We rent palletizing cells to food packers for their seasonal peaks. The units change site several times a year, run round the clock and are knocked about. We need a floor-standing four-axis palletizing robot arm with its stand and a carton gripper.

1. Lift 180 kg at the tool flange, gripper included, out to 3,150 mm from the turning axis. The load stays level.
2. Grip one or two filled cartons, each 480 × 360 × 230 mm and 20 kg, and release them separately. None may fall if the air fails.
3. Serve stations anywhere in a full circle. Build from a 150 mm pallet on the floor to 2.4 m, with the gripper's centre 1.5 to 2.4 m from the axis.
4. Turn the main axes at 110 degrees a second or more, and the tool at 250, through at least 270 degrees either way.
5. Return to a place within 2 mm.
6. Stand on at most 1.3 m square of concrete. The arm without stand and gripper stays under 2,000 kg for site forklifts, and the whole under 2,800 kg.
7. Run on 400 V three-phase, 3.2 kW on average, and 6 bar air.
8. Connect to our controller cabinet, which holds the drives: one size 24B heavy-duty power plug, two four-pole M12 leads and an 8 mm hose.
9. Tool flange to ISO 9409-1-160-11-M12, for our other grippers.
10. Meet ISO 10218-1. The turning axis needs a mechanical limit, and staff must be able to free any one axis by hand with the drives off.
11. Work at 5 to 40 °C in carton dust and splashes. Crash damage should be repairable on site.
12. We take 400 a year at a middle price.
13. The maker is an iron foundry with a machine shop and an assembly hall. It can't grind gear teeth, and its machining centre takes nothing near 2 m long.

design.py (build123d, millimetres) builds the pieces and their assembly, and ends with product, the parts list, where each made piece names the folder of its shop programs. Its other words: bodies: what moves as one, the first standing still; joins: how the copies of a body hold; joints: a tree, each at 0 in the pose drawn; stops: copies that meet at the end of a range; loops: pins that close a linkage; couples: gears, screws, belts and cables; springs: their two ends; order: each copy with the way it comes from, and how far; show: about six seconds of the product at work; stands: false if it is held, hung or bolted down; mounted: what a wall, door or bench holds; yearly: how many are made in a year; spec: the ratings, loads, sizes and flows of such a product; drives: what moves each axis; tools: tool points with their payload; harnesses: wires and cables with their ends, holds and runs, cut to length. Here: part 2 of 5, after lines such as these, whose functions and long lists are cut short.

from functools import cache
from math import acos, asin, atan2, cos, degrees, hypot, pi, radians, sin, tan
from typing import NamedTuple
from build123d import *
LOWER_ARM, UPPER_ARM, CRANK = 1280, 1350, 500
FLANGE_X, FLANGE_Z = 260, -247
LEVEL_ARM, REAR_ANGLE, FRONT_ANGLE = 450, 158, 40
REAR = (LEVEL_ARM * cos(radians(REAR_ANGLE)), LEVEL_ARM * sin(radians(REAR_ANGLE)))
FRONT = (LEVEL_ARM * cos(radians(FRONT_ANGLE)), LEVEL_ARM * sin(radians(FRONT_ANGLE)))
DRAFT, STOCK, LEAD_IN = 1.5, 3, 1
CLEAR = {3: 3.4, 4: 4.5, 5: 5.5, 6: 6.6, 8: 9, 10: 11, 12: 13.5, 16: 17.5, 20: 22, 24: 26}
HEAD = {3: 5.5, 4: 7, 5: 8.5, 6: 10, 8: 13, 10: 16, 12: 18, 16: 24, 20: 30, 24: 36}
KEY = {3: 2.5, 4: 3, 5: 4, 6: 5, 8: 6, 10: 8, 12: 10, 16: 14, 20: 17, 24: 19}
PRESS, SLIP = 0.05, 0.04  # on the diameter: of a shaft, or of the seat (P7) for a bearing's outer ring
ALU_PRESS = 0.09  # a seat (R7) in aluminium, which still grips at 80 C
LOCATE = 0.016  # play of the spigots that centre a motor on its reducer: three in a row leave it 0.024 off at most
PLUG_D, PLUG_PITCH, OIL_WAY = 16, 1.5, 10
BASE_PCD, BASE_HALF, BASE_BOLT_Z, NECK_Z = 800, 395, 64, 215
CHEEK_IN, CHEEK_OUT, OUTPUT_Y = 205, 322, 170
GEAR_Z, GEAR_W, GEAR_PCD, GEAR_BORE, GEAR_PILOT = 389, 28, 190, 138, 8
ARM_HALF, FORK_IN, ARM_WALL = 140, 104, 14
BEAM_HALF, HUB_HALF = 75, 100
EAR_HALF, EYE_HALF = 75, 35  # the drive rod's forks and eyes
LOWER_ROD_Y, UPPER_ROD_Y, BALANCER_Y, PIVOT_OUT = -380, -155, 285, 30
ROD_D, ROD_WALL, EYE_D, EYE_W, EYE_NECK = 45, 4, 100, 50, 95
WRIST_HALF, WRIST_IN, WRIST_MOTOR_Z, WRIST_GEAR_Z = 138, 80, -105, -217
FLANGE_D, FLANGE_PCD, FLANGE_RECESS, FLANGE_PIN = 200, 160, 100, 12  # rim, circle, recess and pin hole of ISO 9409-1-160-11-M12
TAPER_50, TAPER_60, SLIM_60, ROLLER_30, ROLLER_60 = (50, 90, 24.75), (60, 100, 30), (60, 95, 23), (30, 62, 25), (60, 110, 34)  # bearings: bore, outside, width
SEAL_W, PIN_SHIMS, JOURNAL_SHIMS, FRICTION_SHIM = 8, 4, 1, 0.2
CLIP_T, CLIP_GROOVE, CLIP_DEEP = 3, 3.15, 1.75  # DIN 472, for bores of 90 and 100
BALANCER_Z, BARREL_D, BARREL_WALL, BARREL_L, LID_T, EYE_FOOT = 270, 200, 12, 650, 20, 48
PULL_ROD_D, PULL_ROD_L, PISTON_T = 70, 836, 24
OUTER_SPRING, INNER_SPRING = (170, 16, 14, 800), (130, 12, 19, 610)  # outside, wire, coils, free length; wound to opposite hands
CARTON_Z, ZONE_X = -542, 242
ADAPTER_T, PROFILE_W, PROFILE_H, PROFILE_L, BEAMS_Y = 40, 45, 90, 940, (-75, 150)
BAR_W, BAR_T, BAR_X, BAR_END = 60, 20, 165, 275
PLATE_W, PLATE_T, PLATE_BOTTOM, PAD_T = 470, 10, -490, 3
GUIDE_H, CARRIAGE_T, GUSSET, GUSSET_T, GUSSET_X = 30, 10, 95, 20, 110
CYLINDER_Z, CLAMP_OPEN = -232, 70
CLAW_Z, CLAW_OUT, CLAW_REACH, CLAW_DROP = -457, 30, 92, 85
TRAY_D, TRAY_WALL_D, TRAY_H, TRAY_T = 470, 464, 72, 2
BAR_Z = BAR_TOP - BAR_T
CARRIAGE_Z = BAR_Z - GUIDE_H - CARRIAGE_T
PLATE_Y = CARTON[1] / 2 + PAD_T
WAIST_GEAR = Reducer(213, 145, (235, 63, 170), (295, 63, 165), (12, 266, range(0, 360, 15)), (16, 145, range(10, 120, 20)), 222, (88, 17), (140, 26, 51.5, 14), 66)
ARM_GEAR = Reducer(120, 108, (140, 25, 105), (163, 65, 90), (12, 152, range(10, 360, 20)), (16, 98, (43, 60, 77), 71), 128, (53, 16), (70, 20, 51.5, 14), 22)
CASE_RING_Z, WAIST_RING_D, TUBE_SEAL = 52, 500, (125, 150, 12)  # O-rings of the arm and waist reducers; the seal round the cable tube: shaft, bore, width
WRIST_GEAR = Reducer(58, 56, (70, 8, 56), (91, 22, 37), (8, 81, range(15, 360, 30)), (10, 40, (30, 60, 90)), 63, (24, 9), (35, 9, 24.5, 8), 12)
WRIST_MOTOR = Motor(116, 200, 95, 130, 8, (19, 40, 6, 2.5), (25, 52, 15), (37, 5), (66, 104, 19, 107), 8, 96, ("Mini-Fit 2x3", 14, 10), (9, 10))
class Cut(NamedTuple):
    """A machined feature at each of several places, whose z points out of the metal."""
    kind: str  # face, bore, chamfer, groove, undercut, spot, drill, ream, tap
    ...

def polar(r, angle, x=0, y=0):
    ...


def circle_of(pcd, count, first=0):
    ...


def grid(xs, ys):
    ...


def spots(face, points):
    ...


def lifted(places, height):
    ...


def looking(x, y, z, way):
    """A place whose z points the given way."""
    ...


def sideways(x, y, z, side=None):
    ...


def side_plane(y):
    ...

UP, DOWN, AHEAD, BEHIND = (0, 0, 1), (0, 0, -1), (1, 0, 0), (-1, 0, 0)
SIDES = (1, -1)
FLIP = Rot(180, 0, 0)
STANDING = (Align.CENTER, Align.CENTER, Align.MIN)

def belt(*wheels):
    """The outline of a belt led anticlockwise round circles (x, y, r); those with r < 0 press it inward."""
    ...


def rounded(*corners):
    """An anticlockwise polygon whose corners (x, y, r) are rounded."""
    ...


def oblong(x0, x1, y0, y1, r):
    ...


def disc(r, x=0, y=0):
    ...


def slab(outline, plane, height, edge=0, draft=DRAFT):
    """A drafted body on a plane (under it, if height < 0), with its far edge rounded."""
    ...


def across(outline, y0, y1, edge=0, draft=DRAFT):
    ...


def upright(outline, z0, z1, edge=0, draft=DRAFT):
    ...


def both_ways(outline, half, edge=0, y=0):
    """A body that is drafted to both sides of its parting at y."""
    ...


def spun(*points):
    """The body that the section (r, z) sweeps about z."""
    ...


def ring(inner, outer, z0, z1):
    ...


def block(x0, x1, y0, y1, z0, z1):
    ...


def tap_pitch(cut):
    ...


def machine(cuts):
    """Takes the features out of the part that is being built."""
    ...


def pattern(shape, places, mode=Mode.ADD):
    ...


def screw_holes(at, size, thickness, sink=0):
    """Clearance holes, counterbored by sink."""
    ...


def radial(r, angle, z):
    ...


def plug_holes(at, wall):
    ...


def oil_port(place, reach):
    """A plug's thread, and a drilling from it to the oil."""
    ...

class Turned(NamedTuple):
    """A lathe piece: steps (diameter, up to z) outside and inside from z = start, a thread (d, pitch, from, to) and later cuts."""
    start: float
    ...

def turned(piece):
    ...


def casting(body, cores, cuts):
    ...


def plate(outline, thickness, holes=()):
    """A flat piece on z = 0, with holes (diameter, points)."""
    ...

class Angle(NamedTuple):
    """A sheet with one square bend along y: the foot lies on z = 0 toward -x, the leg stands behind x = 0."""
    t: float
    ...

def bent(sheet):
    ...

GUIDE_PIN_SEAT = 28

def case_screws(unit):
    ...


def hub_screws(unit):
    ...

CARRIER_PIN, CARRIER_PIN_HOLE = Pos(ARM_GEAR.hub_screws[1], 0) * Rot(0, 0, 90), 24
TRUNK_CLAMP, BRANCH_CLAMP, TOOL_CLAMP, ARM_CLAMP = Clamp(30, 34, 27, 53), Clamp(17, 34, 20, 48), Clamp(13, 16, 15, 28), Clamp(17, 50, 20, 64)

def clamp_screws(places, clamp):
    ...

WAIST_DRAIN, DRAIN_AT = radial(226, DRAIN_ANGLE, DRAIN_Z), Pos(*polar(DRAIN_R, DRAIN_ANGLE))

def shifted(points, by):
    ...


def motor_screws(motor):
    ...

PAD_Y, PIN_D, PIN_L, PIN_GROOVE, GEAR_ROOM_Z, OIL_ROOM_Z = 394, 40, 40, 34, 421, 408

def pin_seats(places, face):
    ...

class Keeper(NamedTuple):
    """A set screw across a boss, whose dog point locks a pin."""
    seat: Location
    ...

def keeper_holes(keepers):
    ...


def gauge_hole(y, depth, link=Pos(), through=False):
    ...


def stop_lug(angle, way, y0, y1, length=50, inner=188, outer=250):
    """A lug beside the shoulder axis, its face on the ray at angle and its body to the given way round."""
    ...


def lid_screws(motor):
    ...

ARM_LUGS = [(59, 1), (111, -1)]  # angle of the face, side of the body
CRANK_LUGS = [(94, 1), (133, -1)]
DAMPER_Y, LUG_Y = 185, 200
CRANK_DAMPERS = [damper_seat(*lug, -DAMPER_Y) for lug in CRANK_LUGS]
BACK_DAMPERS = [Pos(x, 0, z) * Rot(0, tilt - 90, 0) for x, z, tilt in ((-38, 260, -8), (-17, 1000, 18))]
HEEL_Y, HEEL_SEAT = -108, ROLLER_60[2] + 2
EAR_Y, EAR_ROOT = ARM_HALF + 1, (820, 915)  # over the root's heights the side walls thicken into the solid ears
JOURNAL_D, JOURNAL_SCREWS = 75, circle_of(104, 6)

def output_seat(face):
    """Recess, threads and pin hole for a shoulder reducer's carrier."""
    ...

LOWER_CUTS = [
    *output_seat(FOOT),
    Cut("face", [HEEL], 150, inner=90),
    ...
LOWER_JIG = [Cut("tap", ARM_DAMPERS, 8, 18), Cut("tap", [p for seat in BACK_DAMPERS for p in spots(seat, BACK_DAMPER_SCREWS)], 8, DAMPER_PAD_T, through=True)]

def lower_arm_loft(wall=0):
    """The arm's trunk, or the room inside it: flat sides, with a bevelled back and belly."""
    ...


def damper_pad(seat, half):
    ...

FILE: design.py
@cache
def lower_arm_body():
    with BuildPart() as arm:
        add(lower_arm_loft())
        add(slab(rounded((-220, -60, 5), (118, -60, 5), (118, 60, 40), (50, 135, 50), (-220, 150, 5)), Plane.YZ.offset(-100), 400, draft=0), mode=Mode.SUBTRACT)  # arch over the cables
        add(sideways(0, 0, 0, -1) * spun((0, 106), (195, 106), (330, ARM_HALF + 1), (330, 200), (0, 200)), mode=Mode.SUBTRACT)  # scoop for the crank
        add(both_ways(belt((0, 0, 178), (120, 190, 62), (30, 200, 58)), 26, 12, 142))  # foot
        add(across(disc(146), 150, OUTPUT_Y + 5 + STOCK))
        add(both_ways(belt((0, 0, 84), (165, 165, 24), (-5, 185, 24)), 29, 10, -75))  # heel
        add(across(disc(72), -90, HEEL_Y - STOCK))
        add(both_ways(disc(77, 0, LOWER_ARM), ARM_HALF + 1 + STOCK))
        for angle, way in ARM_LUGS:
            add(stop_lug(angle, way, 130, LUG_Y, 60 if way < 0 else 50, inner=165))
        add(damper_pad(BACK_DAMPERS[0], 80))
        add(BACK_DAMPERS[0] * upright(oblong(-30, 30, -78, 78, 8), 0, 20, draft=-10), mode=Mode.SUBTRACT)
        add(slab(belt((0, 530, 48), (0, 590, 48)), Plane.YZ.offset(-28), -15, 4))  # rim of the core hole
    return arm.part


@cache
def lower_arm_cores():
    room = lower_arm_loft(ARM_WALL).cut(sideways(0, 0, 0, -1) * spun((0, 46), (180, 46), (215, 94), (340, ARM_HALF - ARM_WALL + 1), (340, 200), (0, 200)), block(-200, 300, -200, 200, 0, 100), block(-200, 300, -200, 200, 1080, 1400), across(disc(230), 115, 200, draft=0))
    root = [(ARM_HALF - ARM_WALL + 1, EAR_ROOT[0], 5), (200, EAR_ROOT[0], 5), (200, 1400, 5), (FORK_IN, 1400, 5), (FORK_IN, EAR_ROOT[1], 40)]
    room -= [slab(rounded(*[(side * y, z, r) for y, z, r in root][::side]), Plane.YZ.offset(-200), 500, draft=0) for side in SIDES]
    fork = slab(rounded((-FORK_IN, 0, 25), (FORK_IN, 0, 25), (FORK_IN, 520, 5), (-FORK_IN, 520, 5)), Plane((-45, 0, 920), x_dir=(0, 1, 0), z_dir=(cos(radians(30)), 0, sin(radians(30)))).offset(-60), 460, draft=0)
    pads = [damper_pad(seat, ARM_HALF) for seat in BACK_DAMPERS]
    return [room - pads, upright(oblong(10, 130, -25, 55, 15), 110, 60), fork - pads, both_ways(disc(36, 0, LOWER_ARM), 170), slab(belt((0, 530, 34), (0, 590, 34)), Plane.YZ.offset(-70), 70, draft=0), across(disc(47), -130, -30, draft=0), across(disc(32), 90, 200, draft=0)]


def make_lower_arm():
    return casting(lower_arm_body(), lower_arm_cores(), LOWER_CUTS + LOWER_JIG)


# ======== Crank and drive rod
LOCK_SCREW, SLEEVE_FLOOR, ROD_PIN_SIDE, WRIST_PIN_SIDE = (-41, 0), 20, -1, 1


def fork_seats(x, half, gap, pin_side, line=0):
    """Two ears for a flanged pin, which is screwed to the one on its side."""
    ears = [sideways(x, side * half, 0) for side in SIDES]
    return [Cut("face", ears, 112, inner=44), Cut("bore", ears, 60, half - gap, 46, True, line=line), Cut("tap", spots(sideways(x, pin_side * half, 0), [LOCK_SCREW]), 8, 18)]


ROD_FORK = fork_seats(-CRANK, EAR_HALF, EYE_HALF + 4, ROD_PIN_SIDE, 2 * EAR_HALF)
CRANK_FACE = sideways(0, -OUTPUT_Y - 5, 0)
CRANK_IN = -124
CRANK_CUTS = [*output_seat(CRANK_FACE), Cut("bore", lifted([CRANK_FACE], -5 - FRICTION_SHIM), 70, OUTPUT_Y + CRANK_IN, 60, True), *ROD_FORK, gauge_hole(-LUG_Y, 16)]
CRANK_JIG = [Cut("tap", CRANK_DAMPERS, 8, 18)]


def rod_gap(way):
    """Room for the drive rod's eye in a fork; the rod leaves it upward (1) or downward (-1)."""
    corners = [(-CRANK - 100, -150 * way, 10), (-CRANK + 30, -150 * way, 20), (-CRANK + 110, -20 * way, 40), (-110, 62 * way, 10), (-CRANK - 100, 170 * way, 10)]
    return across(rounded(*corners[::way]), -EYE_HALF - 4, EYE_HALF + 4, draft=0)


@cache
def crank_body():
    knee = (-268, -65)
    with BuildPart() as crank:
        add(both_ways(belt((0, 0, 175), (*knee, 86)), 23, 12, CRANK_IN - 23))
        add(across(disc(146), -150, -OUTPUT_Y - 5 - STOCK))
        add(both_ways(belt((-CRANK, 0, 64), (*knee, 84)), EAR_HALF - 2, 10))
        loft([side_plane(CRANK_IN - 6) * belt((-245, -60, 66), (-275, -66, 66)), side_plane(8 - EAR_HALF) * belt((-262, -65, 64), (-385, -32, 58))])
        add(both_ways(disc(54, -CRANK, 0), EAR_HALF + STOCK))
        for angle, way in CRANK_LUGS:
            add(stop_lug(angle, way, -146, -LUG_Y, 45, inner=155))
    return crank.part


@cache
def crank_cores():
    hollows = [across(belt((-430, -22, 30), (-268, -66, 46)), -36, 36, draft=0), across(disc(28, -345, 0), -36, 36, draft=0), across(belt((-355, -44, 30), (-285, -62, 36)), 0, -72, 20)]
    return [rod_gap(1), *hollows, both_ways(disc(27, -CRANK, 0), 110), across(disc(32), -210, -100, draft=0), across(disc(42, -268, -68), -200, 100, draft=0)]


def make_crank():
    return casting(crank_body(), crank_cores(), CRANK_CUTS + CRANK_JIG)


CRANK_JOURNAL = Turned(FRICTION_SHIM - OUTPUT_Y, [(70 + 1.6 * PRESS, CRANK_IN), (69, HEEL_Y + 2), (ROLLER_60[0] + 0.02, HEEL_Y + HEEL_SEAT + 2)])  # m5 in the bearing


def make_crank_journal():
    return turned(CRANK_JOURNAL)


def bearing_seats(faces, bearing, face, cored):
    return [Cut("face", faces, face, inner=cored), Cut("bore", faces, bearing[1] - PRESS, bearing[2] + SEAL_W, cored)]


DRIVE_ROD_CUTS = bearing_seats([sideways(0, side * EYE_HALF, z) for side in SIDES for z in (0, LOWER_ARM)], TAPER_50, 130, 78)


@cache
def drive_rod_body():
    top, waist = LOWER_ARM, 42
    with BuildPart() as rod:
        add(both_ways(belt((0, 0, 68), (waist + 150, 112, -150), (waist + 150, top - 112, -150), (0, top, 68), (-waist - 150, top - 112, -150), (-waist - 150, 112, -150)), EYE_HALF - 2, 6))
        for z in (0, top):
            add(both_ways(disc(60, 0, z), EYE_HALF + STOCK))
        for side in SIDES:
            add(across(oblong(-28, 28, 105, top - 105, 16), side * EYE_HALF, side * 8, 5, draft=10), mode=Mode.SUBTRACT)
    return rod.part


def drive_rod_cores():
    return [both_ways(disc(41, 0, z), 70) for z in (0, LOWER_ARM)]


def make_drive_rod():
    return casting(drive_rod_body(), drive_rod_cores(), DRIVE_ROD_CUTS)


def fork_pin(half, eye):
    """Goes through one ear and both bearings, and has a thread for a puller; z = 0 at that ear's face."""
    seat, end = half - eye + SEAL_W, 2 * half - SLEEVE_FLOOR - PIN_SHIMS
    cuts = [Cut("tap", [looking(0, 0, -end, DOWN)], 12, 26), Cut("tap", [Pos(0, 0, 8)], 20, 20), *screw_holes([Pos(*LOCK_SCREW, 8)], 8, 8)]
    return Turned(-end, [(TAPER_50[0], -seat), (60 - SLIP, 0), (100, 8)], cuts=cuts)


def fork_sleeve(half, eye):
    """Goes through the other ear; its screw clamps it to the pin through shims, which set the bearings' preload."""
    seat = half - eye + SEAL_W
    return Turned(-seat, [(60 - SLIP, 1), (100, 8)], [(TAPER_50[0] + SLIP, -SLEEVE_FLOOR), (CLEAR[12], -5), (20, 8)])


ROD_PIN, ROD_SLEEVE = fork_pin(EAR_HALF, EYE_HALF), fork_sleeve(EAR_HALF, EYE_HALF)
WRIST_SHAFT, WRIST_SLEEVE = fork_pin(WRIST_HALF, BEAM_HALF + 1), fork_sleeve(WRIST_HALF, BEAM_HALF + 1)


def make_rod_pin():
    return turned(ROD_PIN)


def make_rod_sleeve():
    return turned(ROD_SLEEVE)


def make_wrist_shaft():
    return turned(WRIST_SHAFT)


def make_wrist_sleeve():
    return turned(WRIST_SLEEVE)


# ======== Upper arm
BEAM_WALL = 15
UPPER_CLAMPS = [sideways(x, BEAM_WALL + 1 - BEAM_HALF, z, 1) * Rot(0, 0, 10) for x, z in ((364, 180), (1075, 48))]
HUBS = [sideways(0, side * HUB_HALF, 0) for side in SIDES]
TIPS = [sideways(UPPER_ARM, side * (BEAM_HALF + 1), 0) for side in SIDES]
HUB_BARREL = 66  # radius of the tube that joins the elbow's two seats and holds their grease


def bearing_backs(faces, bearing):
    return lifted(faces, -SEAL_W - bearing[2])


def seat_depth(bearing):
    return SEAL_W + bearing[2] + 15


def lined_seats(faces, bearing, face, cored):
    """One bore from side to side, with a groove for the circlip behind each bearing"""
    return [Cut("face", faces, face, inner=cored), Cut("bore", faces, bearing[1] - ALU_PRESS, seat_depth(bearing), cored, True, line=2 * faces[0].position.Y),
            Cut("undercut", bearing_backs(faces, bearing), bearing[1] + 2 * CLIP_DEEP, CLIP_GROOVE, bearing[1])]


def seat_core(faces, bearing):
    """Is chambered between the two seats."""
    (x, half, _), r = faces[0].position, bearing[1] / 2
    side = [(r + 2, half - seat_depth(bearing)), (r - 4, half - seat_depth(bearing) + 6), (r - 6, half + 30), (0, half + 30)]
    return sideways(x, 0, 0) * spun(*side, *((a, -y) for a, y in side[::-1]))


UPPER_CUTS = [*lined_seats(HUBS, TAPER_60, 150, 84), *lined_seats(TIPS, TAPER_50, 122, 76), *ROD_FORK, *screw_holes([p * FLIP * Pos(0, 0, BEAM_WALL) for p in clamp_screws(UPPER_CLAMPS, ARM_CLAMP)], 6, BEAM_WALL, 6)]
WINDOWS, WINDOW_R = [((10, 218), (175, 203)), ((457, 178), (618, 150))], 35
CABLE_MOUTH_X = 1195


@cache
def upper_arm_body():
    beam = belt((UPPER_ARM, 0, 66), (-110, -2682, 3000), (-125, 219, 100), (-512, 402, -300), (-CRANK, 0, 64), (-250, -1045, -1000), (0, 0, 68), (215, -92, -160), (370, -720, -800))
    with BuildPart() as arm:
        add(both_ways(beam, BEAM_HALF - 1, 20))
        add(both_ways(belt((0, 0, 86), (215, -100, -148), (300, 98, 30), (-60, 85, 60)), HUB_HALF - 2, 18))
        add(both_ways(disc(73), HUB_HALF + STOCK))
        add(both_ways(disc(59, UPPER_ARM, 0), BEAM_HALF + 1 + STOCK))
        add(both_ways(disc(54, -CRANK, 0), EAR_HALF + STOCK))
        add(both_ways(rounded((-372, 122, 3), (-322, 156, 3), (-340, 178, 4), (-378, 152, 4)), 22, 3))  # pad for the calibration tool
        for side in SIDES:
            for a, b in WINDOWS:  # their bevelled rims
                add(across(belt((*a, WINDOW_R + 8), (*b, WINDOW_R + 8)), side * BEAM_HALF, side * (BEAM_HALF - 10), draft=45), mode=Mode.SUBTRACT)
        add(UPPER_CLAMPS[1] * upright(belt((0, -ARM_CLAMP.screws, 16), (0, ARM_CLAMP.screws, 16)), -BEAM_WALL - 1, 3 - BEAM_WALL, draft=30), mode=Mode.SUBTRACT)  # hollow round the front clamp's screws
    return arm.part


@cache
def upper_arm_cores():
    room = both_ways(belt((1225, 22, 52), (-110, -2682, 2982), (-125, 219, 82), (-365, 72, 24), (-135, 0, 30), (0, 0, -92), (150, 100, 20), (370, -720, -818)), BEAM_HALF - 1 - BEAM_WALL, 10)
    barrel = sideways(0, 0, 0) * spun((0, -60), (HUB_BARREL + 1.5, -60), (HUB_BARREL, 0), (HUB_BARREL + 1.5, 60), (0, 60))
    throat = both_ways(belt((-40, -60, 80), (170, -20, 70), (170, 130, 60), (-40, 100, 70)), 48, 10) - barrel  # the cables cross the elbow in front of its axle
    mouth = upright(belt((CABLE_MOUTH_X - 30, 0, 38), (CABLE_MOUTH_X + 30, 0, 38)), -90, 150, draft=0)
    windows = [both_ways(belt((*a, WINDOW_R), (*b, WINDOW_R)), 110) for a, b in WINDOWS]
    return [room, throat, mouth, *windows, rod_gap(-1), seat_core(HUBS, TAPER_60), seat_core(TIPS, TAPER_50), both_ways(disc(27, -CRANK, 0), 110)]


def make_upper_arm():
    return casting(upper_arm_body(), upper_arm_cores(), UPPER_CUTS)


LINK_IN, LINK_OUT = 163, 364  # the ends of the link's hub, to the right


# The two journals butt inside the hub, and a tie screw draws them together with 170 kN into one axle from ear to ear.
# It takes the bearings' thrust and the overhung loads of link and balancer, so the fork neither opens nor tilts them.
JOURNAL_SHOULDER = HUB_HALF - SEAL_W - EAR_Y
JOURNAL_END = JOURNAL_SHOULDER - TAPER_60[2]
AXLE_END, TIE_L, TIE_GRIP = -2 * EAR_Y - JOURNAL_END, 300, 265


def journal(outer_steps, thread):
    """An elbow journal; z = 0 at the fork's outer face. Shims at its shoulder set the bearings' preload."""
    return Turned(JOURNAL_END, [(TAPER_60[0], JOURNAL_SHOULDER + JOURNAL_SHIMS), (JOURNAL_D - SLIP, 0), (130, 16), *outer_steps], thread=thread, cuts=screw_holes(spots(Pos(0, 0, 16), JOURNAL_SCREWS), 10, 16, 7))


def through_hub(piece):
    return piece._replace(start=AXLE_END, outside=[(TAPER_60[0] - 1, JOURNAL_END), *piece.outside], cuts=[*piece.cuts, Cut("tap", [looking(0, 0, AXLE_END, DOWN)], 20, TIE_L - TIE_GRIP + 5)])


def eye_stub(middle):
    """The steps and the thread of a pin's end: shoulder, seat for a spherical roller bearing, relief and its nut."""
    shoulder, nut = middle - ROLLER_30[2] / 2, middle + ROLLER_30[2] / 2
    return [(37, shoulder), (30, nut - 3), (27.6, nut), (30, nut + 10)], (30, 1.5, nut, nut + 10)


LINK_NUT = LINK_OUT - 24 - EAR_Y
JOURNAL_STUB, PIN_STUB = eye_stub(BALANCER_Y - EAR_Y), eye_stub(PIVOT_OUT)
LINK_JOURNAL = journal([(72, LINK_IN + SEAL_W - EAR_Y), (60, LINK_NUT - 4), (57, LINK_NUT), (60, LINK_NUT + 14)], (60, 2, LINK_NUT, LINK_NUT + 14))._replace(
    inside=[(40, JOURNAL_END + 3), (CLEAR[20], JOURNAL_END + TIE_GRIP), (32, LINK_NUT + 14)])
BALANCER_JOURNAL = through_hub(journal([(70, 50), (56, BALANCER_Y - EAR_Y - 22), *JOURNAL_STUB[0]], JOURNAL_STUB[1]))
PIVOT_PIN = Turned(-PIN_L, [(PIN_D + PRESS, -PIN_L / 2 - 3), (PIN_GROOVE, -PIN_L / 2 + 3), (PIN_D + PRESS, 0), (48, 4), *PIN_STUB[0]], thread=PIN_STUB[1])


def make_link_journal():
    return turned(LINK_JOURNAL)


def make_balancer_journal():
    return turned(BALANCER_JOURNAL)


def make_pivot_pin():
    return turned(PIVOT_PIN)


# ======== Levelling linkage
LINK_REAR = sideways(REAR[0], LOWER_ROD_Y + PIVOT_OUT, REAR[1])
LINK_FRONT = sideways(FRONT[0], UPPER_ROD_Y - PIVOT_OUT, FRONT[1], 1)
LINK_ENDS, LINK_BOSS = [sideways(0, -LINK_IN, 0, 1), sideways(0, -LINK_OUT, 0)], 34
LINK_CUTS = [
    *bearing_seats(LINK_ENDS[:1], SLIM_60, 134, 80),
    Cut("face", LINK_ENDS[1:], 134, inner=80),
    Cut("bore", LINK_ENDS[1:], SLIM_60[1] - PRESS, 24 + SLIM_60[2], 80),
    *pin_seats([LINK_REAR, LINK_FRONT], 100),
    Cut("bore", [LINK_FRONT * FLIP * Pos(0, 0, 2 * LINK_BOSS - STOCK)], 58, 5),
]
LINK_KEEPERS = [Keeper(LINK_REAR, 180, 46), Keeper(LINK_FRONT, -FRONT_ANGLE, 46)]
LINK_JIG = keeper_holes(LINK_KEEPERS)


def link_band(inward=0, thick=52):
    """The link seen from above: it steps in from the lower rod to the upper one."""
    out, near = -342 + inward, -240 + inward
    return upright(rounded((-520, out, 5), (-150, out, 60), (90, near, 60), (450, near, 5), (450, near + thick, 5), (70, near + thick, 60), (-170, out + thick, 60), (-520, out + thick, 5)), -120, 400, draft=0)


@cache
def link_body():
    with BuildPart() as link:
        add(across(belt((0, 0, 56), (*FRONT, 40), (10, 875, -600), (-200, 150, 105), (*REAR, 40)), -360, -170, draft=0))
        add(link_band(thick=50), mode=Mode.INTERSECT)
        fillet([e for face in link.faces() if abs(face.normal_at().Y) < 0.01 for e in face.edges() if abs(e.tangent_at(0.5).Y) < 0.9], 9)
        pocket = across(rounded((-352, 128, 14), (-95, 12, 14), (-45, 80, 30), (110, 80, 14), (290, 240, 14), (270, 275, 14), (30, 248, 200), (-215, 230, 60), (-352, 198, 14)), -360, -170, draft=0)
        add(pocket.cut(link_band(7, 16)), mode=Mode.SUBTRACT)
        add(across(oblong(-63, 16, 190, 218, 5), -360, -170, draft=0) & link_band(2, 14))  # raised pad on the web
        add(both_ways(disc(64), (LINK_OUT - LINK_IN) / 2 + STOCK, y=-(LINK_OUT + LINK_IN) / 2))
        add(both_ways(disc(46, *REAR), LINK_BOSS, 2, LOWER_ROD_Y + PIVOT_OUT + LINK_BOSS - STOCK))
        add(both_ways(disc(46, *FRONT), LINK_BOSS, 2, UPPER_ROD_Y - PIVOT_OUT - LINK_BOSS + STOCK))
    return link.part


def link_cores():
    return [both_ways(disc(44), 135, y=-(LINK_OUT + LINK_IN) / 2)]


def make_triangular_link():
    return casting(link_body(), link_cores(), LINK_CUTS + LINK_JIG)


LINK_CAP = Turned(-9, [(SLIM_60[1] + 0.04, 0), (120, 6)])


def make_link_cap():
    return turned(LINK_CAP)


CAP_SCREWS = circle_of(78, 4, 45)
EYE_TOP = Pos(0, 0, EYE_W / 2)
EYE_CUTS = [
    Cut("face", [FLIP * EYE_TOP, EYE_TOP], EYE_D + 4, inner=44),
    Cut("bore", [EYE_TOP], ROLLER_30[1] - PRESS, (EYE_W + ROLLER_30[2]) / 2, 52),
    Cut("tap", spots(EYE_TOP, CAP_SCREWS), 5, 10),
]


@cache
def rod_eye_body():
    with BuildPart() as eye:
        for side in SIDES:
            add(upright(disc(EYE_D / 2), 0, side * (EYE_W / 2 + 2), 7))
        spigot = ROD_D / 2 - ROD_WALL - 0.3
        add(Rot(0, 90, 0) * spun((0, 35), (24, 35), (ROD_D / 2, EYE_NECK - 0.5), (spigot, EYE_NECK), (spigot - 1, EYE_NECK + 15), (0, EYE_NECK + 18)))
    return eye.part


def rod_eye_cores():
    return [spun((0, -50), (26, -50), (27.5, 0), (26, 50), (0, 50))]


def make_rod_eye():
    return casting(rod_eye_body(), rod_eye_cores(), EYE_CUTS)


def tube(d, wall, length):
    return plate(disc(d / 2), length, [(d - 2 * wall, [(0, 0)])])


def make_lower_rod_tube():
    return tube(ROD_D, ROD_WALL, LOWER_ARM - 2 * EYE_NECK)


def make_upper_rod_tube():
    return tube(ROD_D, ROD_WALL, UPPER_ARM - 2 * EYE_NECK)


EYE_CAP = Turned((ROLLER_30[2] - EYE_W) / 2, [(ROLLER_30[1] - 0.2, 0), (90, 5), (56, 11)], [(52, 0), (0, 11)], cuts=[Cut("tap", [Pos(0, 0, 11)], 6, 5), *screw_holes(spots(Pos(0, 0, 5), CAP_SCREWS), 5, 5)])


def make_eye_cap():
    return turned(EYE_CAP)


# ======== Balancer
# To close or open it, a spindle in the rod's M24 thread draws the piston in. To hang it on or take it off, two long M12 screws
# in the lid push the piston down until the eyes are free of load. Short screws shut these holes, through which it is also greased.
# Air and grease pass the piston by eight holes, which leave 20 N of drag at full speed; the guide bush has a nipple and a groove of its own.
BARREL_BORE = BARREL_D - 2 * BARREL_WALL + 0.6  # honed
JACK_HOLES = grid((-62, 62), (0,))
BAND_Z, BAND_W, BAND_T, BUSH_D, WIPER_W = 4.5, 15, 1.5, 80, 7
BARREL_SCREWS = circle_of(BARREL_D - BARREL_WALL, 12, 15)
BARREL_CUTS = [Cut("tap", spots(Pos(0, 0, BARREL_L), BARREL_SCREWS), 6, 14)]
TOP_LID = Turned(-12, [(BARREL_BORE - 0.2, 0), (BARREL_D, 14), (170, LID_T)], cuts=[Cut("tap", [Pos(0, 0, LID_T)], 24, LID_T + 12, through=True), Cut("tap", spots(Pos(0, 0, LID_T), JACK_HOLES), 12, LID_T + 12, through=True), *screw_holes(spots(Pos(0, 0, 14), BARREL_SCREWS), 6, 14)])
SPRING_PILOT = INNER_SPRING[0] - 2 * INNER_SPRING[1] - 2
NIPPLE, GREASE_GROOVE = radial(BARREL_D / 2, -90, -9), (5, PULL_ROD_D / 2 + 1.5)  # the groove's width, and its floor from the axis
BOTTOM_LID = Turned(-LID_T, [(BARREL_D, 0), (BARREL_BORE - 0.2, 6), (SPRING_PILOT, 40)], [(BUSH_D, 40)],
                    cuts=[Cut("drill", [looking(0, 67, -LID_T, DOWN)], 4, LID_T + 6, through=True), Cut("tap", [NIPPLE], 8, 9, fine=1), Cut("drill", [NIPPLE], 6, (BARREL_D - BUSH_D) / 2, through=True)])
GUIDE_BUSH = Turned(0, [(BUSH_D + 1.8 * PRESS, 40), (88, 45)], [(PULL_ROD_D + 0.18, 45)])  # pressing closes its bore by 0.08
PISTON = Turned(-10, [(SPRING_PILOT, 0), (BARREL_BORE - 1.2, BAND_Z), (BARREL_BORE - 2 * BAND_T - 0.2, BAND_Z + BAND_W), (BARREL_BORE - 1.2, PISTON_T)], [(PULL_ROD_D + 0.1, -4), (CLEAR[20], PISTON_T - 10), (34, PISTON_T)],
                cuts=[Cut("drill", spots(Pos(0, 0, PISTON_T), circle_of((PULL_ROD_D + SPRING_PILOT) / 2, 8)), 10, PISTON_T + 10, through=True)])
PULL_ROD_CUTS = [Cut("tap", [FLIP], 24, 36), Cut("tap", [Pos(0, 0, PULL_ROD_L)], 20, 38)]
BALL_R, BALL_HALF, STUD_L = 41, 16, 32
BALL_CUTS = [Cut("face", [sideways(0, side * BALL_HALF, 0) for side in SIDES], 100, BALL_R - BALL_HALF + 1), Cut("bore", [sideways(0, BALL_HALF, 0)], ROLLER_30[1] - PRESS, BALL_HALF + ROLLER_30[2] / 2), Cut("bore", [sideways(0, -ROLLER_30[2] / 2, 0, 1)], 54, BALL_HALF - ROLLER_30[2] / 2, through=True)]
BALL_NECK = 20


def make_balancer_barrel():
    with BuildPart() as barrel:
        add(tube(BARREL_D, (BARREL_D - BARREL_BORE) / 2, BARREL_L))
        machine(BARREL_CUTS)
    return barrel.part


def make_balancer_lid():
    return turned(TOP_LID)


def make_balancer_bottom():
    return turned(BOTTOM_LID)


def make_guide_bush():
    width, floor = GREASE_GROOVE
    with BuildPart() as bush:
        add(turned(GUIDE_BUSH))
        add(block(0, floor, -width / 2, width / 2, 0, GUIDE_BUSH.inside[0][1]), mode=Mode.SUBTRACT)
    return bush.part


def make_balancer_piston():
    return turned(PISTON)


def make_pull_rod():
    with BuildPart() as rod:
        Cylinder(PULL_ROD_D / 2, PULL_ROD_L, align=STANDING)
        machine(PULL_ROD_CUTS)
    return rod.part


def make_balancer_eye():
    """A ball with two flats on an M24 stud, which points to -z."""
    with BuildPart() as eye:
        Sphere(BALL_R)
        add(turned(BALL_STUD))
        machine(BALL_CUTS)
    return eye.part


BALL_STUD = Turned(-EYE_FOOT - STUD_L, [(24, -EYE_FOOT - 5), (19.6, -EYE_FOOT), (2 * BALL_NECK, -30)], thread=(24, 3, -EYE_FOOT - STUD_L, -EYE_FOOT - 5))

# ======== Wrist
HORN = sideways(FRONT[0], UPPER_ROD_Y + PIVOT_OUT, FRONT[1])
WRIST_TOP = Pos(FLANGE_X, 0, WRIST_MOTOR_Z)
WRIST_SOLE = looking(FLANGE_X, 0, WRIST_GEAR_Z + WRIST_GEAR.flange[2], DOWN)
BRACKET_X, BRACKET_SCREWS = 392, (150, 200)
WRIST_CLAMPS = [sideways(215, -122, -112), sideways(120, 122, -55) * Rot(0, 0, 90), Pos(170, 52, WRIST_MOTOR_Z - 2) * Rot(0, 0, 20)]
WRIST_CUTS = [
    Cut("face", [WRIST_SOLE], 216, inner=120),
    Cut("bore", [WRIST_SOLE], 2 * WRIST_GEAR.case[0], 22, 128),
    Cut("tap", spots(WRIST_SOLE, case_screws(WRIST_GEAR)), 8, 18),
    Cut("face", [WRIST_TOP], 156, inner=80),
    Cut("bore", [WRIST_TOP], WRIST_MOTOR.pilot, 10, 80),
    Cut("tap", spots(WRIST_TOP, motor_screws(WRIST_MOTOR)), 8, 18),
    *fork_seats(0, WRIST_HALF, WRIST_IN, WRIST_PIN_SIDE),
    *pin_seats([HORN], 110),
]
WRIST_KEEPERS = [Keeper(HORN, 90, 53), Keeper(sideways(0, -WRIST_HALF, 0), 90, 55, (60 - SLIP) / 2, 12)]
WRIST_PLUG = Pos(FLANGE_X, 0) * radial(112, 25, -132)  # filled to this hole; it drains through the middle of the flange
WRIST_JIG = [
    Cut("tap", [looking(BRACKET_X, -101, z, AHEAD) for z in BRACKET_SCREWS], 8, 16),
    Cut("tap", clamp_screws(WRIST_CLAMPS, TOOL_CLAMP), 6, 16),
    *keeper_holes(WRIST_KEEPERS),
    *oil_port(WRIST_PLUG, 74),
    Cut("ream", [Pos(FLANGE_X, 0) * radial(104, 0, -170)], 6, 8, jig=True),  # at zero, a two-pin gauge enters this hole and the flange's
]


@cache
def wrist_body():
    sole = WRIST_SOLE.position.Z
    with BuildPart() as wrist:
        add(upright(disc(104, FLANGE_X), sole - STOCK, -150))
        add(upright(belt((FLANGE_X, 0, 112), (165, 85, 20), (165, -85, 20)), -160, WRIST_MOTOR_Z - 2, 8))
        add(upright(disc(77, FLANGE_X), -120, WRIST_MOTOR_Z + STOCK))
        add(both_ways(belt((0, 0, 54), (170, -105, 42), (300, -105, 42), (*FRONT, 50), (292, 262, 24), (95, 62, -40)), 21, 9, -WRIST_IN - 21))  # horn
        add(across(rounded((178, 10, 20), (215, -62, 20), (305, -62, 20), (335, 205, 14), (285, 205, 14)), -126, -114, 3, draft=20), mode=Mode.SUBTRACT)
        add(both_ways(belt((0, 0, 54), (170, -105, 42), (290, -118, 28)), 21, 9, WRIST_IN + 21))
        for side in SIDES:
            add(across(disc(56), side * (WRIST_IN + 1), side * (WRIST_HALF + STOCK)))
        add(both_ways(disc(53, *FRONT), 25.5, 2, UPPER_ROD_Y + PIVOT_OUT + 25.5 - STOCK))
        add(slab(oblong(-116, -86, 130, 220, 6), Plane.YZ.offset(355), BRACKET_X - 355))  # pad for the hose bracket
        add(Pos(FLANGE_X, 0) * radial(104, -45, sole) * upright(oblong(-4, 4, -10, 28, 3), 1, -3, draft=25), mode=Mode.SUBTRACT)  # sync notch
    return wrist.part


@cache
def wrist_cores():
    return [Pos(FLANGE_X, 0) * spun((0, -210), (67, -210), (66, -146), (42, -140), (42, -80), (0, -80)), both_ways(disc(28), 170)]


def make_wrist_housing():
    return casting(wrist_body(), wrist_cores(), WRIST_CUTS + WRIST_JIG)


FLANGE_T = WRIST_GEAR_Z - FLANGE_Z
TOOL_DOWEL, TOOL_THREADS = circle_of(FLANGE_PCD, 12)[:1], circle_of(FLANGE_PCD, 12)[1:]
TOOL_SCREWS = [polar(FLANGE_PCD / 2, a) for a in (30, 60, 120, 150, 210, 330)]
TOOL_FLANGE = Turned(0, [(FLANGE_D, 22), (190, FLANGE_T + 4)], [(FLANGE_RECESS, 8), (30, FLANGE_T), (2 * WRIST_GEAR.hub, FLANGE_T + 4)],
                     cuts=[*screw_holes(spots(looking(0, 0, 8, DOWN), hub_screws(WRIST_GEAR)), 10, FLANGE_T - 8, 10), Cut("tap", spots(FLIP, TOOL_THREADS), 12, 24), Cut("ream", spots(FLIP, TOOL_DOWEL), FLANGE_PIN, FLANGE_T + 4, through=True),
                           Cut("ream", [radial(FLANGE_D / 2, -90, 11)], 6, 8, jig=True)])


def make_tool_flange():
    return turned(TOOL_FLANGE)


BRACKET_Y, BRACKET_SOCKET, BRACKET_AIR = 30, 170, 70
HOSE_BRACKET = Angle(4, (BRACKET_Y + 118, 115, 225), (90, 20, 225), [(CLEAR[8], BRACKET_Y + 101, z) for z in BRACKET_SCREWS], [(20.4, 55, BRACKET_SOCKET), (20.4, 55, BRACKET_AIR)])


def make_hose_bracket():
    return bent(HOSE_BRACKET)


# ======== Gripper
ZONES = (-ZONE_X, ZONE_X)
BARS = [zone + side * BAR_X for zone in ZONES for side in (-1, 1)]

ADAPTER_NUTS = grid((-135, -45, 45, 135), BEAMS_Y)
MIDDLE_Y = sum(BEAMS_Y) / 2
TRAY_SCREWS = grid((-140, 140), (-50, 50))
TRAY_CLAMP, TRAY_OUTLET, TRAY_OUTLET_D = Pos(85, 135) * Rot(0, 0, -25), (188, 84), 44
ADAPTER_SIZE, ADAPTER_SINK = (320, 300, ADAPTER_T), 23
ADAPTER_CUTS = [
    Cut("bore", [Pos(0, 0, ADAPTER_T)], FLANGE_RECESS, 6),
    Cut("ream", spots(Pos(0, 0, ADAPTER_T), TOOL_DOWEL), FLANGE_PIN, 20),
    *screw_holes(spots(Pos(0, 0, ADAPTER_T), ADAPTER_NUTS), 8, ADAPTER_T, ADAPTER_SINK),
    Cut("tap", spots(Pos(0, 0, ADAPTER_T), TRAY_SCREWS) + clamp_screws(lifted([TRAY_CLAMP], ADAPTER_T), TOOL_CLAMP), 6, 16),
    *screw_holes(spots(Pos(0, 0, ADAPTER_T), TOOL_SCREWS), 12, ADAPTER_T),
    Cut("drill", [Pos(0, 0, ADAPTER_T - 6)], 25, ADAPTER_T - 6, through=True),  # to the wrist's drain plug
]
CENTRING_RING = Turned(-6, [(FLANGE_RECESS - SLIP, 7.8)], [(84, 7.8)])


def milled(size, cuts, y=0):
    """A block that stands on z = 0, with its features."""
    with BuildPart() as part:
        with Locations((0, y)):
            Box(*size, align=STANDING)
        machine(cuts)
    return part.part


def make_adapter_plate():
    return milled(ADAPTER_SIZE, ADAPTER_CUTS, MIDDLE_Y)


def make_centring_ring():
    return turned(CENTRING_RING)


def make_tray_floor():
    return plate(disc(TRAY_D / 2), TRAY_T, [(FLANGE_D + 6, [(0, 0)]), (CLEAR[6], TRAY_SCREWS + [tuple(p.position) for p in clamp_screws([TRAY_CLAMP], TOOL_CLAMP)]), (TRAY_OUTLET_D, [TRAY_OUTLET])])


def make_tray_wall():
    return tube(TRAY_WALL_D, TRAY_T, TRAY_H)


SLOT_W, SLOT_LIP, SLOT_DEEP = 10, 6, 14.5  # groove 10 of the 45 series
PROFILE_SLOTS = [(0, PROFILE_H / 2, 0), (0, -PROFILE_H / 2, 180)] + [(side * PROFILE_W / 2, z, -90 * side) for side in SIDES for z in (-22.5, 22.5)]


def profile_section():
    with BuildSketch() as section:
        RectangleRounded(PROFILE_W, PROFILE_H, 3)
        half = [(SLOT_W / 2, 1), (SLOT_W / 2, -SLOT_LIP), (10, -SLOT_LIP), (10, -10), (5.5, -SLOT_DEEP)]
        with Locations(*(Location((x, y), turn) for x, y, turn in PROFILE_SLOTS)):
            Polygon(*half[::-1], *((-x, y) for x, y in half), align=None, mode=Mode.SUBTRACT)
        with Locations((0, -22.5), (0, 22.5)):
            Circle(5, mode=Mode.SUBTRACT)
        RectangleRounded(37, 18, 2, mode=Mode.SUBTRACT)
        with GridLocations(33, 78, 2, 2):
            RectangleRounded(7, 7, 1.5, mode=Mode.SUBTRACT)
    return section.sketch


def make_gripper_beam():
    with BuildPart() as beam:
        extrude(Plane.YZ * profile_section(), PROFILE_L / 2, both=True)
    return beam.part


BAR_MID = (BAR_END - PLATE_Y) / 2
BAR_SIZE = (BAR_W, BAR_END + PLATE_Y, BAR_T)
RAIL_FROM, RAIL_L = -5, 280
RAIL_SCREWS = [(0, RAIL_FROM + 20 + 60 * k) for k in (0, 1, 3, 4)]
GUSSET_SCREWS = (30, 75)
BRACE_OUT = 35
UNDER_BAR, ON_BAR = Rot(0, 180, 0), Pos(0, 0, BAR_T)
BAR_GUSSET = grid((0,), [s - PLATE_Y for s in GUSSET_SCREWS])
BRACE_Y = BEAMS_Y[0] - PROFILE_W / 2
BRACE_SCREWS = grid((-19, 19), (BRACE_Y - BRACE_OUT,))
BAR_CUTS = [
    *screw_holes(spots(UNDER_BAR, grid((0,), BEAMS_Y)), 8, BAR_T, 8),
    Cut("tap", spots(UNDER_BAR, RAIL_SCREWS), 5, 13),
    *screw_holes(spots(ON_BAR, BAR_GUSSET), 8, BAR_T, 9),
    Cut("tap", spots(ON_BAR, BRACE_SCREWS), 8, BAR_T, through=True),
]
BRACE = Angle(4, (50, -BAR_W / 2, BAR_W / 2), (85, -BAR_W / 2, BAR_W / 2), [(CLEAR[8], BRACE_OUT, y) for y in (-19, 19)], [(CLEAR[8], z, 0) for z in (22.5, 67.5)])


def make_cross_bar():
    return milled(BAR_SIZE, BAR_CUTS, BAR_MID)


def make_beam_brace():
    return bent(BRACE)


# A gusset's corner is its origin: x runs along the bar or carriage, y down the clamp plate.
GUSSET_OUTLINE = [(0, 0), (GUSSET, 0), (GUSSET, 28), (28, GUSSET), (0, GUSSET)]
GUSSET_CUTS = [Cut("tap", [sideways(s, 0, GUSSET_T / 2, -1) for s in GUSSET_SCREWS], 8, 18), Cut("tap", [looking(0, s, GUSSET_T / 2, BEHIND) for s in GUSSET_SCREWS], 8, 18)]


def make_gusset():
    with BuildPart() as gusset:
        with BuildSketch():
            Polygon(*GUSSET_OUTLINE, align=None)
        extrude(amount=GUSSET_T)
        machine(GUSSET_CUTS)
    return gusset.part


# The clamp plates lie flat, with y as the height under the tool face.
CYLINDER_SCREWS = grid((-45, 45), (CYLINDER_Z - 22.5, CYLINDER_Z + 22.5))  # ISO 15552 flange MF1, bore 50
FIXED_PLATE_CUTS = [Cut("tap", spots(Pos(0, 0, PLATE_T), CYLINDER_SCREWS), 8, PLATE_T, through=True)]
NOTCH_X = 140
CLAW_BLOCK_X, ACTUATOR_X = (-200, 110), 160
BLOCK_SCREWS = grid(CLAW_BLOCK_X, (CLAW_Z - 20, CLAW_Z + 20))
ACTUATOR_SCREWS = grid((ACTUATOR_X + 14, ACTUATOR_X + 56), (CLAW_Z + 36,))


def make_fixed_plate():
    holes = [(CLEAR[8], grid((-BAR_X, BAR_X), [BAR_Z - s for s in GUSSET_SCREWS])), (41, [(0, CYLINDER_Z)])]
    notches = [oblong(x - 20, x + 20, PLATE_BOTTOM - 10, PLATE_BOTTOM + 20, 6) for x in (-NOTCH_X, NOTCH_X)]
    with BuildPart() as jaw:
        add(plate(oblong(-PLATE_W / 2, PLATE_W / 2, PLATE_BOTTOM, BAR_Z + 10, 5) - notches, PLATE_T, holes))
        machine(FIXED_PLATE_CUTS)
    return jaw.part


MOVING_PLATE_CUTS = [Cut("tap", spots(FLIP, [(x, -y) for x, y in BLOCK_SCREWS + ACTUATOR_SCREWS]), 6, PLATE_T, through=True)]


def make_moving_plate():
    holes = [(CLEAR[8], grid((-GUSSET_X, GUSSET_X), [CARRIAGE_Z - s for s in GUSSET_SCREWS])), (16.5, [(0, CYLINDER_Z)])]
    with BuildPart() as jaw:
        add(plate(oblong(-PLATE_W / 2, PLATE_W / 2, PLATE_BOTTOM, CARRIAGE_Z + CARRIAGE_T, 5), PLATE_T, holes))
        machine(MOVING_PLATE_CUTS)
    return jaw.part


def make_friction_pad():
    return plate(oblong(5 - PLATE_W / 2, PLATE_W / 2 - 5, PLATE_BOTTOM - 16, CARRIAGE_Z - GUSSET - 5, 5), PAD_T)


RUNNER_Y = PLATE_Y - 60
RUNNER_SCREWS = grid((-16, 16), (-18, 18))


def make_carriage_plate():
    with BuildPart() as carriage:
        add(plate(oblong(-BAR_X - 28, BAR_X + 28, PLATE_Y - GUSSET, PLATE_Y, 4), CARRIAGE_T))
        machine(CARRIAGE_CUTS)
    return carriage.part


CARRIAGE_GUSSETS = grid((-GUSSET_X, GUSSET_X), [PLATE_Y - s for s in GUSSET_SCREWS])
CARRIAGE_RUNNERS = [p for side in SIDES for p in shifted(RUNNER_SCREWS, (side * BAR_X, RUNNER_Y))]
CARRIAGE_CUTS = screw_holes(spots(Pos(0, 0, CARRIAGE_T), CARRIAGE_GUSSETS), 8, CARRIAGE_T) + screw_holes(spots(Pos(0, 0, CARRIAGE_T), CARRIAGE_RUNNERS), 5, CARRIAGE_T)
CLAW_D, FINGER_D, FINGER_BEND = 20, 12, 25
CLAW_FROM, FINGERS_X = -225, (-160, -85, -10, 65)
BLOCK_SIZE = (20, 56, CLAW_OUT + 18)
BLOCK_CUTS = [Cut("ream", [looking(10, 0, CLAW_OUT, AHEAD)], CLAW_D, 20, through=True), *screw_holes(spots(Pos(0, 0, BLOCK_SIZE[2]), grid((0,), (-20, 20))), 6, BLOCK_SIZE[2], 7)]
CLAW_L = ACTUATOR_X + 25 - CLAW_FROM
CLAW_CUTS = [Cut("ream", [looking(CLAW_D / 2, 0, x - CLAW_FROM, AHEAD) for x in FINGERS_X], FINGER_D, CLAW_D, through=True), Cut("ream", [looking(CLAW_D / 2, 0, ACTUATOR_X - 10 - CLAW_FROM, AHEAD)], 6, CLAW_D, through=True)]


def make_claw_bearing():
    return milled(BLOCK_SIZE, BLOCK_CUTS)


def make_claw_shaft():
    with BuildPart() as shaft:
        Cylinder((CLAW_D - 2 * SLIP) / 2, CLAW_L, align=STANDING)
        machine(CLAW_CUTS)
    return shaft.part


def make_claw_finger():
    with BuildPart() as finger:
        with BuildLine():
            FilletPolyline((-CLAW_D / 2, 0), (CLAW_REACH, 0), (CLAW_REACH, -CLAW_DROP), radius=FINGER_BEND)
        with BuildSketch(Plane.YZ.offset(-CLAW_D / 2)):
            Circle(FINGER_D / 2)
        sweep()
    return finger.part


VALVE_X, VALVE_SIZE, SHELF_T = 350, (140, 200, 90), 4
SHELF_NUTS = grid((-60, 60), [y - MIDDLE_Y for y in BEAMS_Y])
VALVE_SCREWS = grid((-50, 50), (-75, 75))


def make_valve_shelf():
    return plate(oblong(-80, 80, -145, 145, 8), SHELF_T, [(CLEAR[8], SHELF_NUTS), (CLEAR[6], VALVE_SCREWS)])


# ======== Bought parts, drawn simply to their catalogue sizes
def threads_of(*cuts):
    return [{"male": False, "d": c.d, "pitch": tap_pitch(c), "from": list(p.position), "to": list((p * Pos(0, 0, -c.depth)).position)} for c in cuts if c.kind == "tap" for p in c.at]


def thread(d, pitch, z0, z1, male=True):
    return [{"male": male, "d": d, "pitch": pitch, "from": [0, 0, z0], "to": [0, 0, z1]}]


def hexagon(flats, z0, z1):
    with BuildPart() as part:
        with BuildSketch(Plane.XY.offset(z0)):
            RegularPolygon(flats / 2, 6, major_radius=False)
        extrude(amount=z1 - z0)
    return part.part


def headed(d, length, head, height, key):
    with BuildPart() as screw:
        add(spun((0, -length), (d / 2 - 0.6, -length), (d / 2, 0.6 - length), (d / 2, 0), (head / 2, 0), (head / 2, height - d / 10), (head / 2 - d / 10, height), (0, height)))
        add(hexagon(key, height - 0.55 * d, height), mode=Mode.SUBTRACT)
    return screw.part


def cap_screw(d, length):
    return headed(d, length, HEAD[d], d, KEY[d])


def hex_nut(d, flats, height):
    with BuildPart() as nut:
        add(hexagon(flats, 0, height))
        Cylinder(d / 2, height, align=STANDING, mode=Mode.SUBTRACT)
    return nut.part


def lock_nut(d, outside, width):
    with BuildPart() as nut:
        add(spun((d / 2, 0), (outside / 2 - 4, 0), (outside / 2, 2.3), (outside / 2, width), (d / 2, width)))
        with PolarLocations(outside / 2, 4):
            Box(5, width * 0.7, width, align=STANDING, mode=Mode.SUBTRACT)
    return nut.part


def dowel(d, length):
    return spun((0, 0), (0.4 * d, 0), (d / 2, 0.1 * d), (d / 2, length - 0.1 * d), (0.4 * d, length), (0, length))


def make_diamond_pin():
    """Its shank is pressed in, and its head bears along x only."""
    shank, head = (20 + PRESS) / 2, (20 - SLIP) / 2
    with BuildPart() as pin:
        add(spun((0, 0), (8, 0), (shank, 2), (shank, GUIDE_PIN_SEAT), (head, GUIDE_PIN_SEAT), (head, 48), (8, 50), (0, 50)))
        extrude(Plane.XY.offset(GUIDE_PIN_SEAT) * (disc(15) - rounded((13, 0, 1), (0, 8, 1), (-13, 0, 1), (0, -8, 1))), 30, mode=Mode.SUBTRACT)
    return pin.part


def grub(d, length, key, dog=0):
    """A headless screw under z = 0, with a dog point of this length."""
    tip = [(0.34 * d, -length), (0.34 * d, dog - length), (d / 2, dog + 1 - length)] if dog else [(d / 2 - 1, -length), (d / 2, 1 - length)]
    with BuildPart() as screw:
        add(spun((0, -length), *tip, (d / 2, 0), (0, 0)))
        add(hexagon(key, -5, 0), mode=Mode.SUBTRACT)
    return screw.part


def circlip(bore):
    """As it sits in its groove, under z = 0."""
    r = bore / 2 + CLIP_DEEP
    eyes = [polar(r - 5.5, side * 19) for side in SIDES]
    with BuildPart() as clip:
        with BuildSketch():
            Circle(r)
            add(disc(r - 6.5, 1.5), mode=Mode.SUBTRACT)
            Polygon((0, 0), polar(2 * r, -16), polar(2 * r, 16), align=None, mode=Mode.SUBTRACT)
            with Locations(*eyes):
                Circle(4)
                Circle(1.75, mode=Mode.SUBTRACT)
        extrude(amount=-CLIP_T)
    return clip.part


def make_rod_wiper():
    """Its lip looks out, toward -z."""
    a, b = PULL_ROD_D / 2, BUSH_D / 2
    return spun((b, 0), (b, WIPER_W), (a + 1, WIPER_W), (a + 1, 1), (a - 0.5, -2), (a - 0.5, -3), (a + 1, -3), (a + 3, 0))


def raceway(size, tapered, play=0):
    """The outer ring's track, from z = 0 up: a cone that opens upward, or a barrel."""
    bore, outside, width = size
    r = lambda share: outside / 2 - share * (outside - bore) / 2 - play
    return [(r(0.4), 1), (r(0.14), width - 1)] if tapered else [(r(0.3), 1), (r(0.2), 0.3 * width), (r(0.2), 0.7 * width), (r(0.3), width - 1)]


def outer_ring(size, tapered=True):
    r, width, track = size[1] / 2, size[2], raceway(size, tapered)
    return spun((track[0][0], 0), (r - 1, 0), (r, 1), (r, width - 1), (r - 1, width), (track[-1][0], width), *track[::-1])


def inner_ring(size, tapered=True):
    """With its rollers and cage."""
    r, width, rib = size[0] / 2, size[2], size[0] / 2 + (size[1] - size[0]) / 7
    return spun((r, 1), (r + 1, 0), (rib, 0), (rib, 1), *raceway(size, tapered, 0.08), (rib, width - 1), (rib, width), (r + 1, width), (r, width - 1))


def ball_ring(size, outer):
    """A ring of a ball bearing; the outer one with its balls and seals."""
    a, b, width = size[0] / 2, size[1] / 2, size[2]
    land, rim = a + (b - a) / 3, b - (b - a) / 3
    raceway = [(land - depth, width / 2 + z) for depth, z in ((0, -4), (2, -1.5), (2, 1.5), (0, 4))]
    if outer:
        balls = [(r + 0.08, z) for r, z in [(land, width - 1), *raceway[::-1], (land, 1)]]
        return spun((rim, 1), (rim, 0), (b - 1, 0), (b, 1), (b, width - 1), (b - 1, width), (rim, width), (rim, width - 1), *balls)
    return spun((a, 1), (a + 1, 0), (land, 0), *raceway, (land, width), (a + 1, width), (a, width - 1))


def lip_seal(shaft, bore, z=0, width=SEAL_W):
    a, b = shaft / 2, bore / 2
    lip = a - 1.2  # free, so that it presses on the shaft
    return spun((b, z), (b, z + width), (a + 1.5, z + width), (lip, z + 3), (lip, z + 2), (a + 2, z + 2), (a + 3, z + width - 2), (b - 2, z + width - 2), (b - 2, z))


def crank_places(unit):
    return spots(Pos(), circle_of(2 * unit.cranks[0], 3))


def disc_places(unit):
    return [Pos(0, 0, unit.discs[0] + k * unit.discs[1] + 0.2) for k in (0, 1)]


def reducer_zones(unit):
    """Where the discs begin and end, and the widths of main bearing and seal."""
    low, high = unit.discs[0], unit.discs[0] + 2 * unit.discs[1]
    return low, high, unit.discs[1] - 2, round(unit.discs[1] * 0.6)


def case_cuts(unit):
    _, low, high = unit.flange
    return screw_holes(spots(Pos(0, 0, high), [(x, y) for x, y in case_screws(unit)]), unit.case_screws[0], high - low)


def reducer_case(unit):
    """The case with its ring of pins."""
    (r, z0, z1), (low, high, _, _) = unit.case, reducer_zones(unit)
    with BuildPart() as case:
        add(ring(unit.ring + 4, r - LOCATE / 2, z0, z1))
        add(ring(r - 1, *unit.flange))
        add(ring(unit.ring, r - 1, low, high))
        with Locations((0, 0, low)), PolarLocations(unit.ring, 30):
            Cylinder(round(unit.ring / 32), high - low, align=STANDING)
        machine(case_cuts(unit))
        if unit is ARM_GEAR:
            add(ring(r - 2.5, r, CASE_RING_Z - 2, CASE_RING_Z + 2), mode=Mode.SUBTRACT)
        if unit is WAIST_GEAR:  # the O-ring's groove, and the holes and flutes round the rim
            add(ring(WAIST_RING_D / 2 - 0.5, WAIST_RING_D / 2 + 5, unit.flange[2] - 3.1, unit.flange[2]), mode=Mode.SUBTRACT)
            machine([Cut("drill", [radial(unit.flange[0], a + 7.5, 112) for a in unit.case_screws[2]], 12, 14)])
            with Locations((0, 0, z0)), PolarLocations(unit.flange[0] + 12, 24):
                Cylinder(18, 85, align=STANDING, mode=Mode.SUBTRACT)
    return case.part


def posts(unit, grow=0):
    """The carrier's three posts, which pass through the discs."""
    r, size = (unit.hub_screws[1], 12) if unit is ARM_GEAR else (0.7 * unit.hub, round(unit.hub / 8))
    return [belt((*polar(r, third + 43), size + grow), (*polar(r, third + 60), size + grow), (*polar(r, third + 77), size + grow), (*polar(0.73 * r, third + 60), size + grow)) for third in (0, 120, 240)]


def carrier_cuts(unit):
    if unit is ARM_GEAR:
        return screw_holes(spots(Pos(0, 0, unit.length), hub_screws(unit)), 16, unit.length, 16) + [Cut("spot", [FLIP * CARRIER_PIN], 20, GUIDE_PIN_SEAT)]
    if unit is WAIST_GEAR:
        return [Cut("tap", spots(FLIP, hub_screws(unit)), 16, 30), Cut("drill", [DRAIN_AT * FLIP], OIL_WAY, unit.discs[0], through=True), Cut("spot", [DRAIN_AT * FLIP], 21, 2.3)]
    return [Cut("tap", spots(FLIP, hub_screws(unit)), 10, 16), plug_holes([FLIP], unit.discs[0])]


def reducer_carrier(unit):
    low, high, _, _ = reducer_zones(unit)
    with BuildPart() as carrier:
        hollow = unit.bore if unit is WAIST_GEAR else 0
        add(ring(hollow, unit.hub - SLIP / 2, 0, 6))  # pilot
        add(ring(hollow, unit.hub, 6, low))
        add(ring(unit.bore, unit.hub, high, unit.length))
        for post in posts(unit):
            extrude(Plane.XY.offset(low) * post, high - low)
        pattern(ring(0, unit.cranks[1] - 4, low - 12, unit.length), crank_places(unit), Mode.SUBTRACT)
        if hollow:
            add(ring(0, TUBE_SEAL[1] / 2, 0, TUBE_SEAL[2] + SEAL_W), mode=Mode.SUBTRACT)
            add(ring(0, unit.bore + 12, high, unit.length), mode=Mode.SUBTRACT)
            add(ring(0, unit.bore + 18, 129.9, 138.1), mode=Mode.SUBTRACT)  # race of the input gear's bearing
        machine(carrier_cuts(unit))
    return carrier.part


def make_friction_shim():
    return plate(disc(ARM_GEAR.hub - 1), FRICTION_SHIM, [(110, [(0, 0)]), (CLEAR[16], hub_screws(ARM_GEAR)), (CLEAR[20], [CARRIER_PIN])])


def reducer_disc(unit):
    lobe = round(unit.ring / 32)
    with BuildPart() as wheel:
        with BuildSketch():
            Circle(unit.ring - lobe - 0.3)
            with PolarLocations(unit.ring, 29):
                Circle(2.2 * lobe, mode=Mode.SUBTRACT)
            Circle(unit.bore + 2, mode=Mode.SUBTRACT)
            with PolarLocations(unit.cranks[0], 3):
                Circle(unit.cranks[1], mode=Mode.SUBTRACT)
            add(posts(unit, 2), mode=Mode.SUBTRACT)
        extrude(amount=unit.discs[1] - 0.4)
    return wheel.part


def reducer_crankshaft(unit):
    """With its needle bearings and its spur gear."""
    (low, high, _, _), (_, r, gear, width), top = reducer_zones(unit), unit.cranks, unit.length + 2
    return spun((0, low - 12), (r - 4, low - 12), (r - 4, low), (r, low), (r, high), (r - 4, high), (r - 4, top), (gear, top), (gear, top + width), (0, top + width))


def reducer_bearing(unit):
    return ring(unit.hub + 0.08, unit.ring + 4, 0, reducer_zones(unit)[2])


def bearing_places(unit):
    low, high, width, _ = reducer_zones(unit)
    return [Pos(0, 0, low - width - 0.1), Pos(0, 0, high + 0.1)]


def reducer_seal(unit):
    return lip_seal(2 * unit.hub, 2 * unit.ring + 8, 0, reducer_zones(unit)[3])


def seal_place(unit):
    """Flush in the case's mouth, its lip toward the oil."""
    return Pos(0, 0, unit.case[1] + reducer_zones(unit)[3]) * FLIP


def input_gear(unit, motor, motor_z):
    """Keyed and screwed to the motor's shaft; it meshes with the three spur gears."""
    d, length, key, key_h = motor.shaft
    r, low, sleeve = unit.cranks[0] - unit.cranks[2] - 0.5, unit.length + 1, unit.length + unit.cranks[3] + 3
    with BuildPart() as gear:
        add(spun((0, low), (r, low), (r, sleeve), (0.8 * d, sleeve), (0.8 * d, motor_z - 8), (d / 2, motor_z - 8), (d / 2, motor_z - length), (0, motor_z - length)))
        add(block(0, d / 2 + key_h + 0.3, -key / 2, key / 2, motor_z - length, motor_z), mode=Mode.SUBTRACT)
        machine(screw_holes([looking(0, 0, low, DOWN)], shaft_tap(motor).d, motor_z - length - low, shaft_tap(motor).d + 1))
    return gear.part


SLEEVE_TAPS = Cut("tap", spots(Pos(0, 0, GEAR_Z - NECK_Z), circle_of(GEAR_PCD, 8)), 8, 11, through=True)


def input_sleeve():
    """The waist reducer's hollow input gear."""
    unit, top = WAIST_GEAR, GEAR_Z - NECK_Z
    with BuildPart() as sleeve:
        add(spun((unit.bore, 123), (unit.bore + 11.95, 123), (unit.bore + 11.95, unit.length + 0.1), (88, unit.length + 0.1), (88, top), ((GEAR_BORE - SLIP) / 2, top), ((GEAR_BORE - SLIP) / 2, top + GEAR_PILOT - 1), (unit.bore, top + GEAR_PILOT - 1)))
        add(ring(87, GEAR_PCD / 2 + 9, top - SLEEVE_TAPS.depth, top))
        add(ring(unit.bore + 1, unit.bore + 17.9, 130, 138))
        machine([SLEEVE_TAPS])
    return sleeve.part


def lid_taps(motor):
    return Cut("tap", spots(Pos(0, 0, motor.length), lid_screws(motor)), 4, 9)


def motor_zones(motor):
    """Where the rear bearing, the brake, the resolver and the terminal room begin."""
    rear = motor.stator[3] + 2
    brake = rear + motor.bearing[2] + 1
    return rear, brake, brake + 28, brake + 42


GLAND, GLAND_WINDOW, GLAND_FOOT = (60, 44, 26), (38, 30), 4
GLAND_SCREWS, GLAND_BORES = grid((-25, 25), (-16, 16)), [Pos(side * 9, 0, GLAND[2] / 2) for side in SIDES]
MOTOR_CAP_L, MOTOR_PILOT_L = 50, 7
MOTOR_SEAL_AT = Pos(0, 0, -MOTOR_PILOT_L)  # flush with the pilot's face, its lip toward the gearbox's oil


def motor_outlet(motor):
    """The window by which the two cables enter the terminal room, on the side toward -y."""
    return sideways(0, -motor.square / 2, motor.length - MOTOR_CAP_L / 2)


def gland_taps(motor):
    return Cut("tap", spots(motor_outlet(motor), GLAND_SCREWS), 4, 9)


def lid_ring(motor):
    """The bore of the 2 mm O-ring under the cover"""
    return motor.room - 2
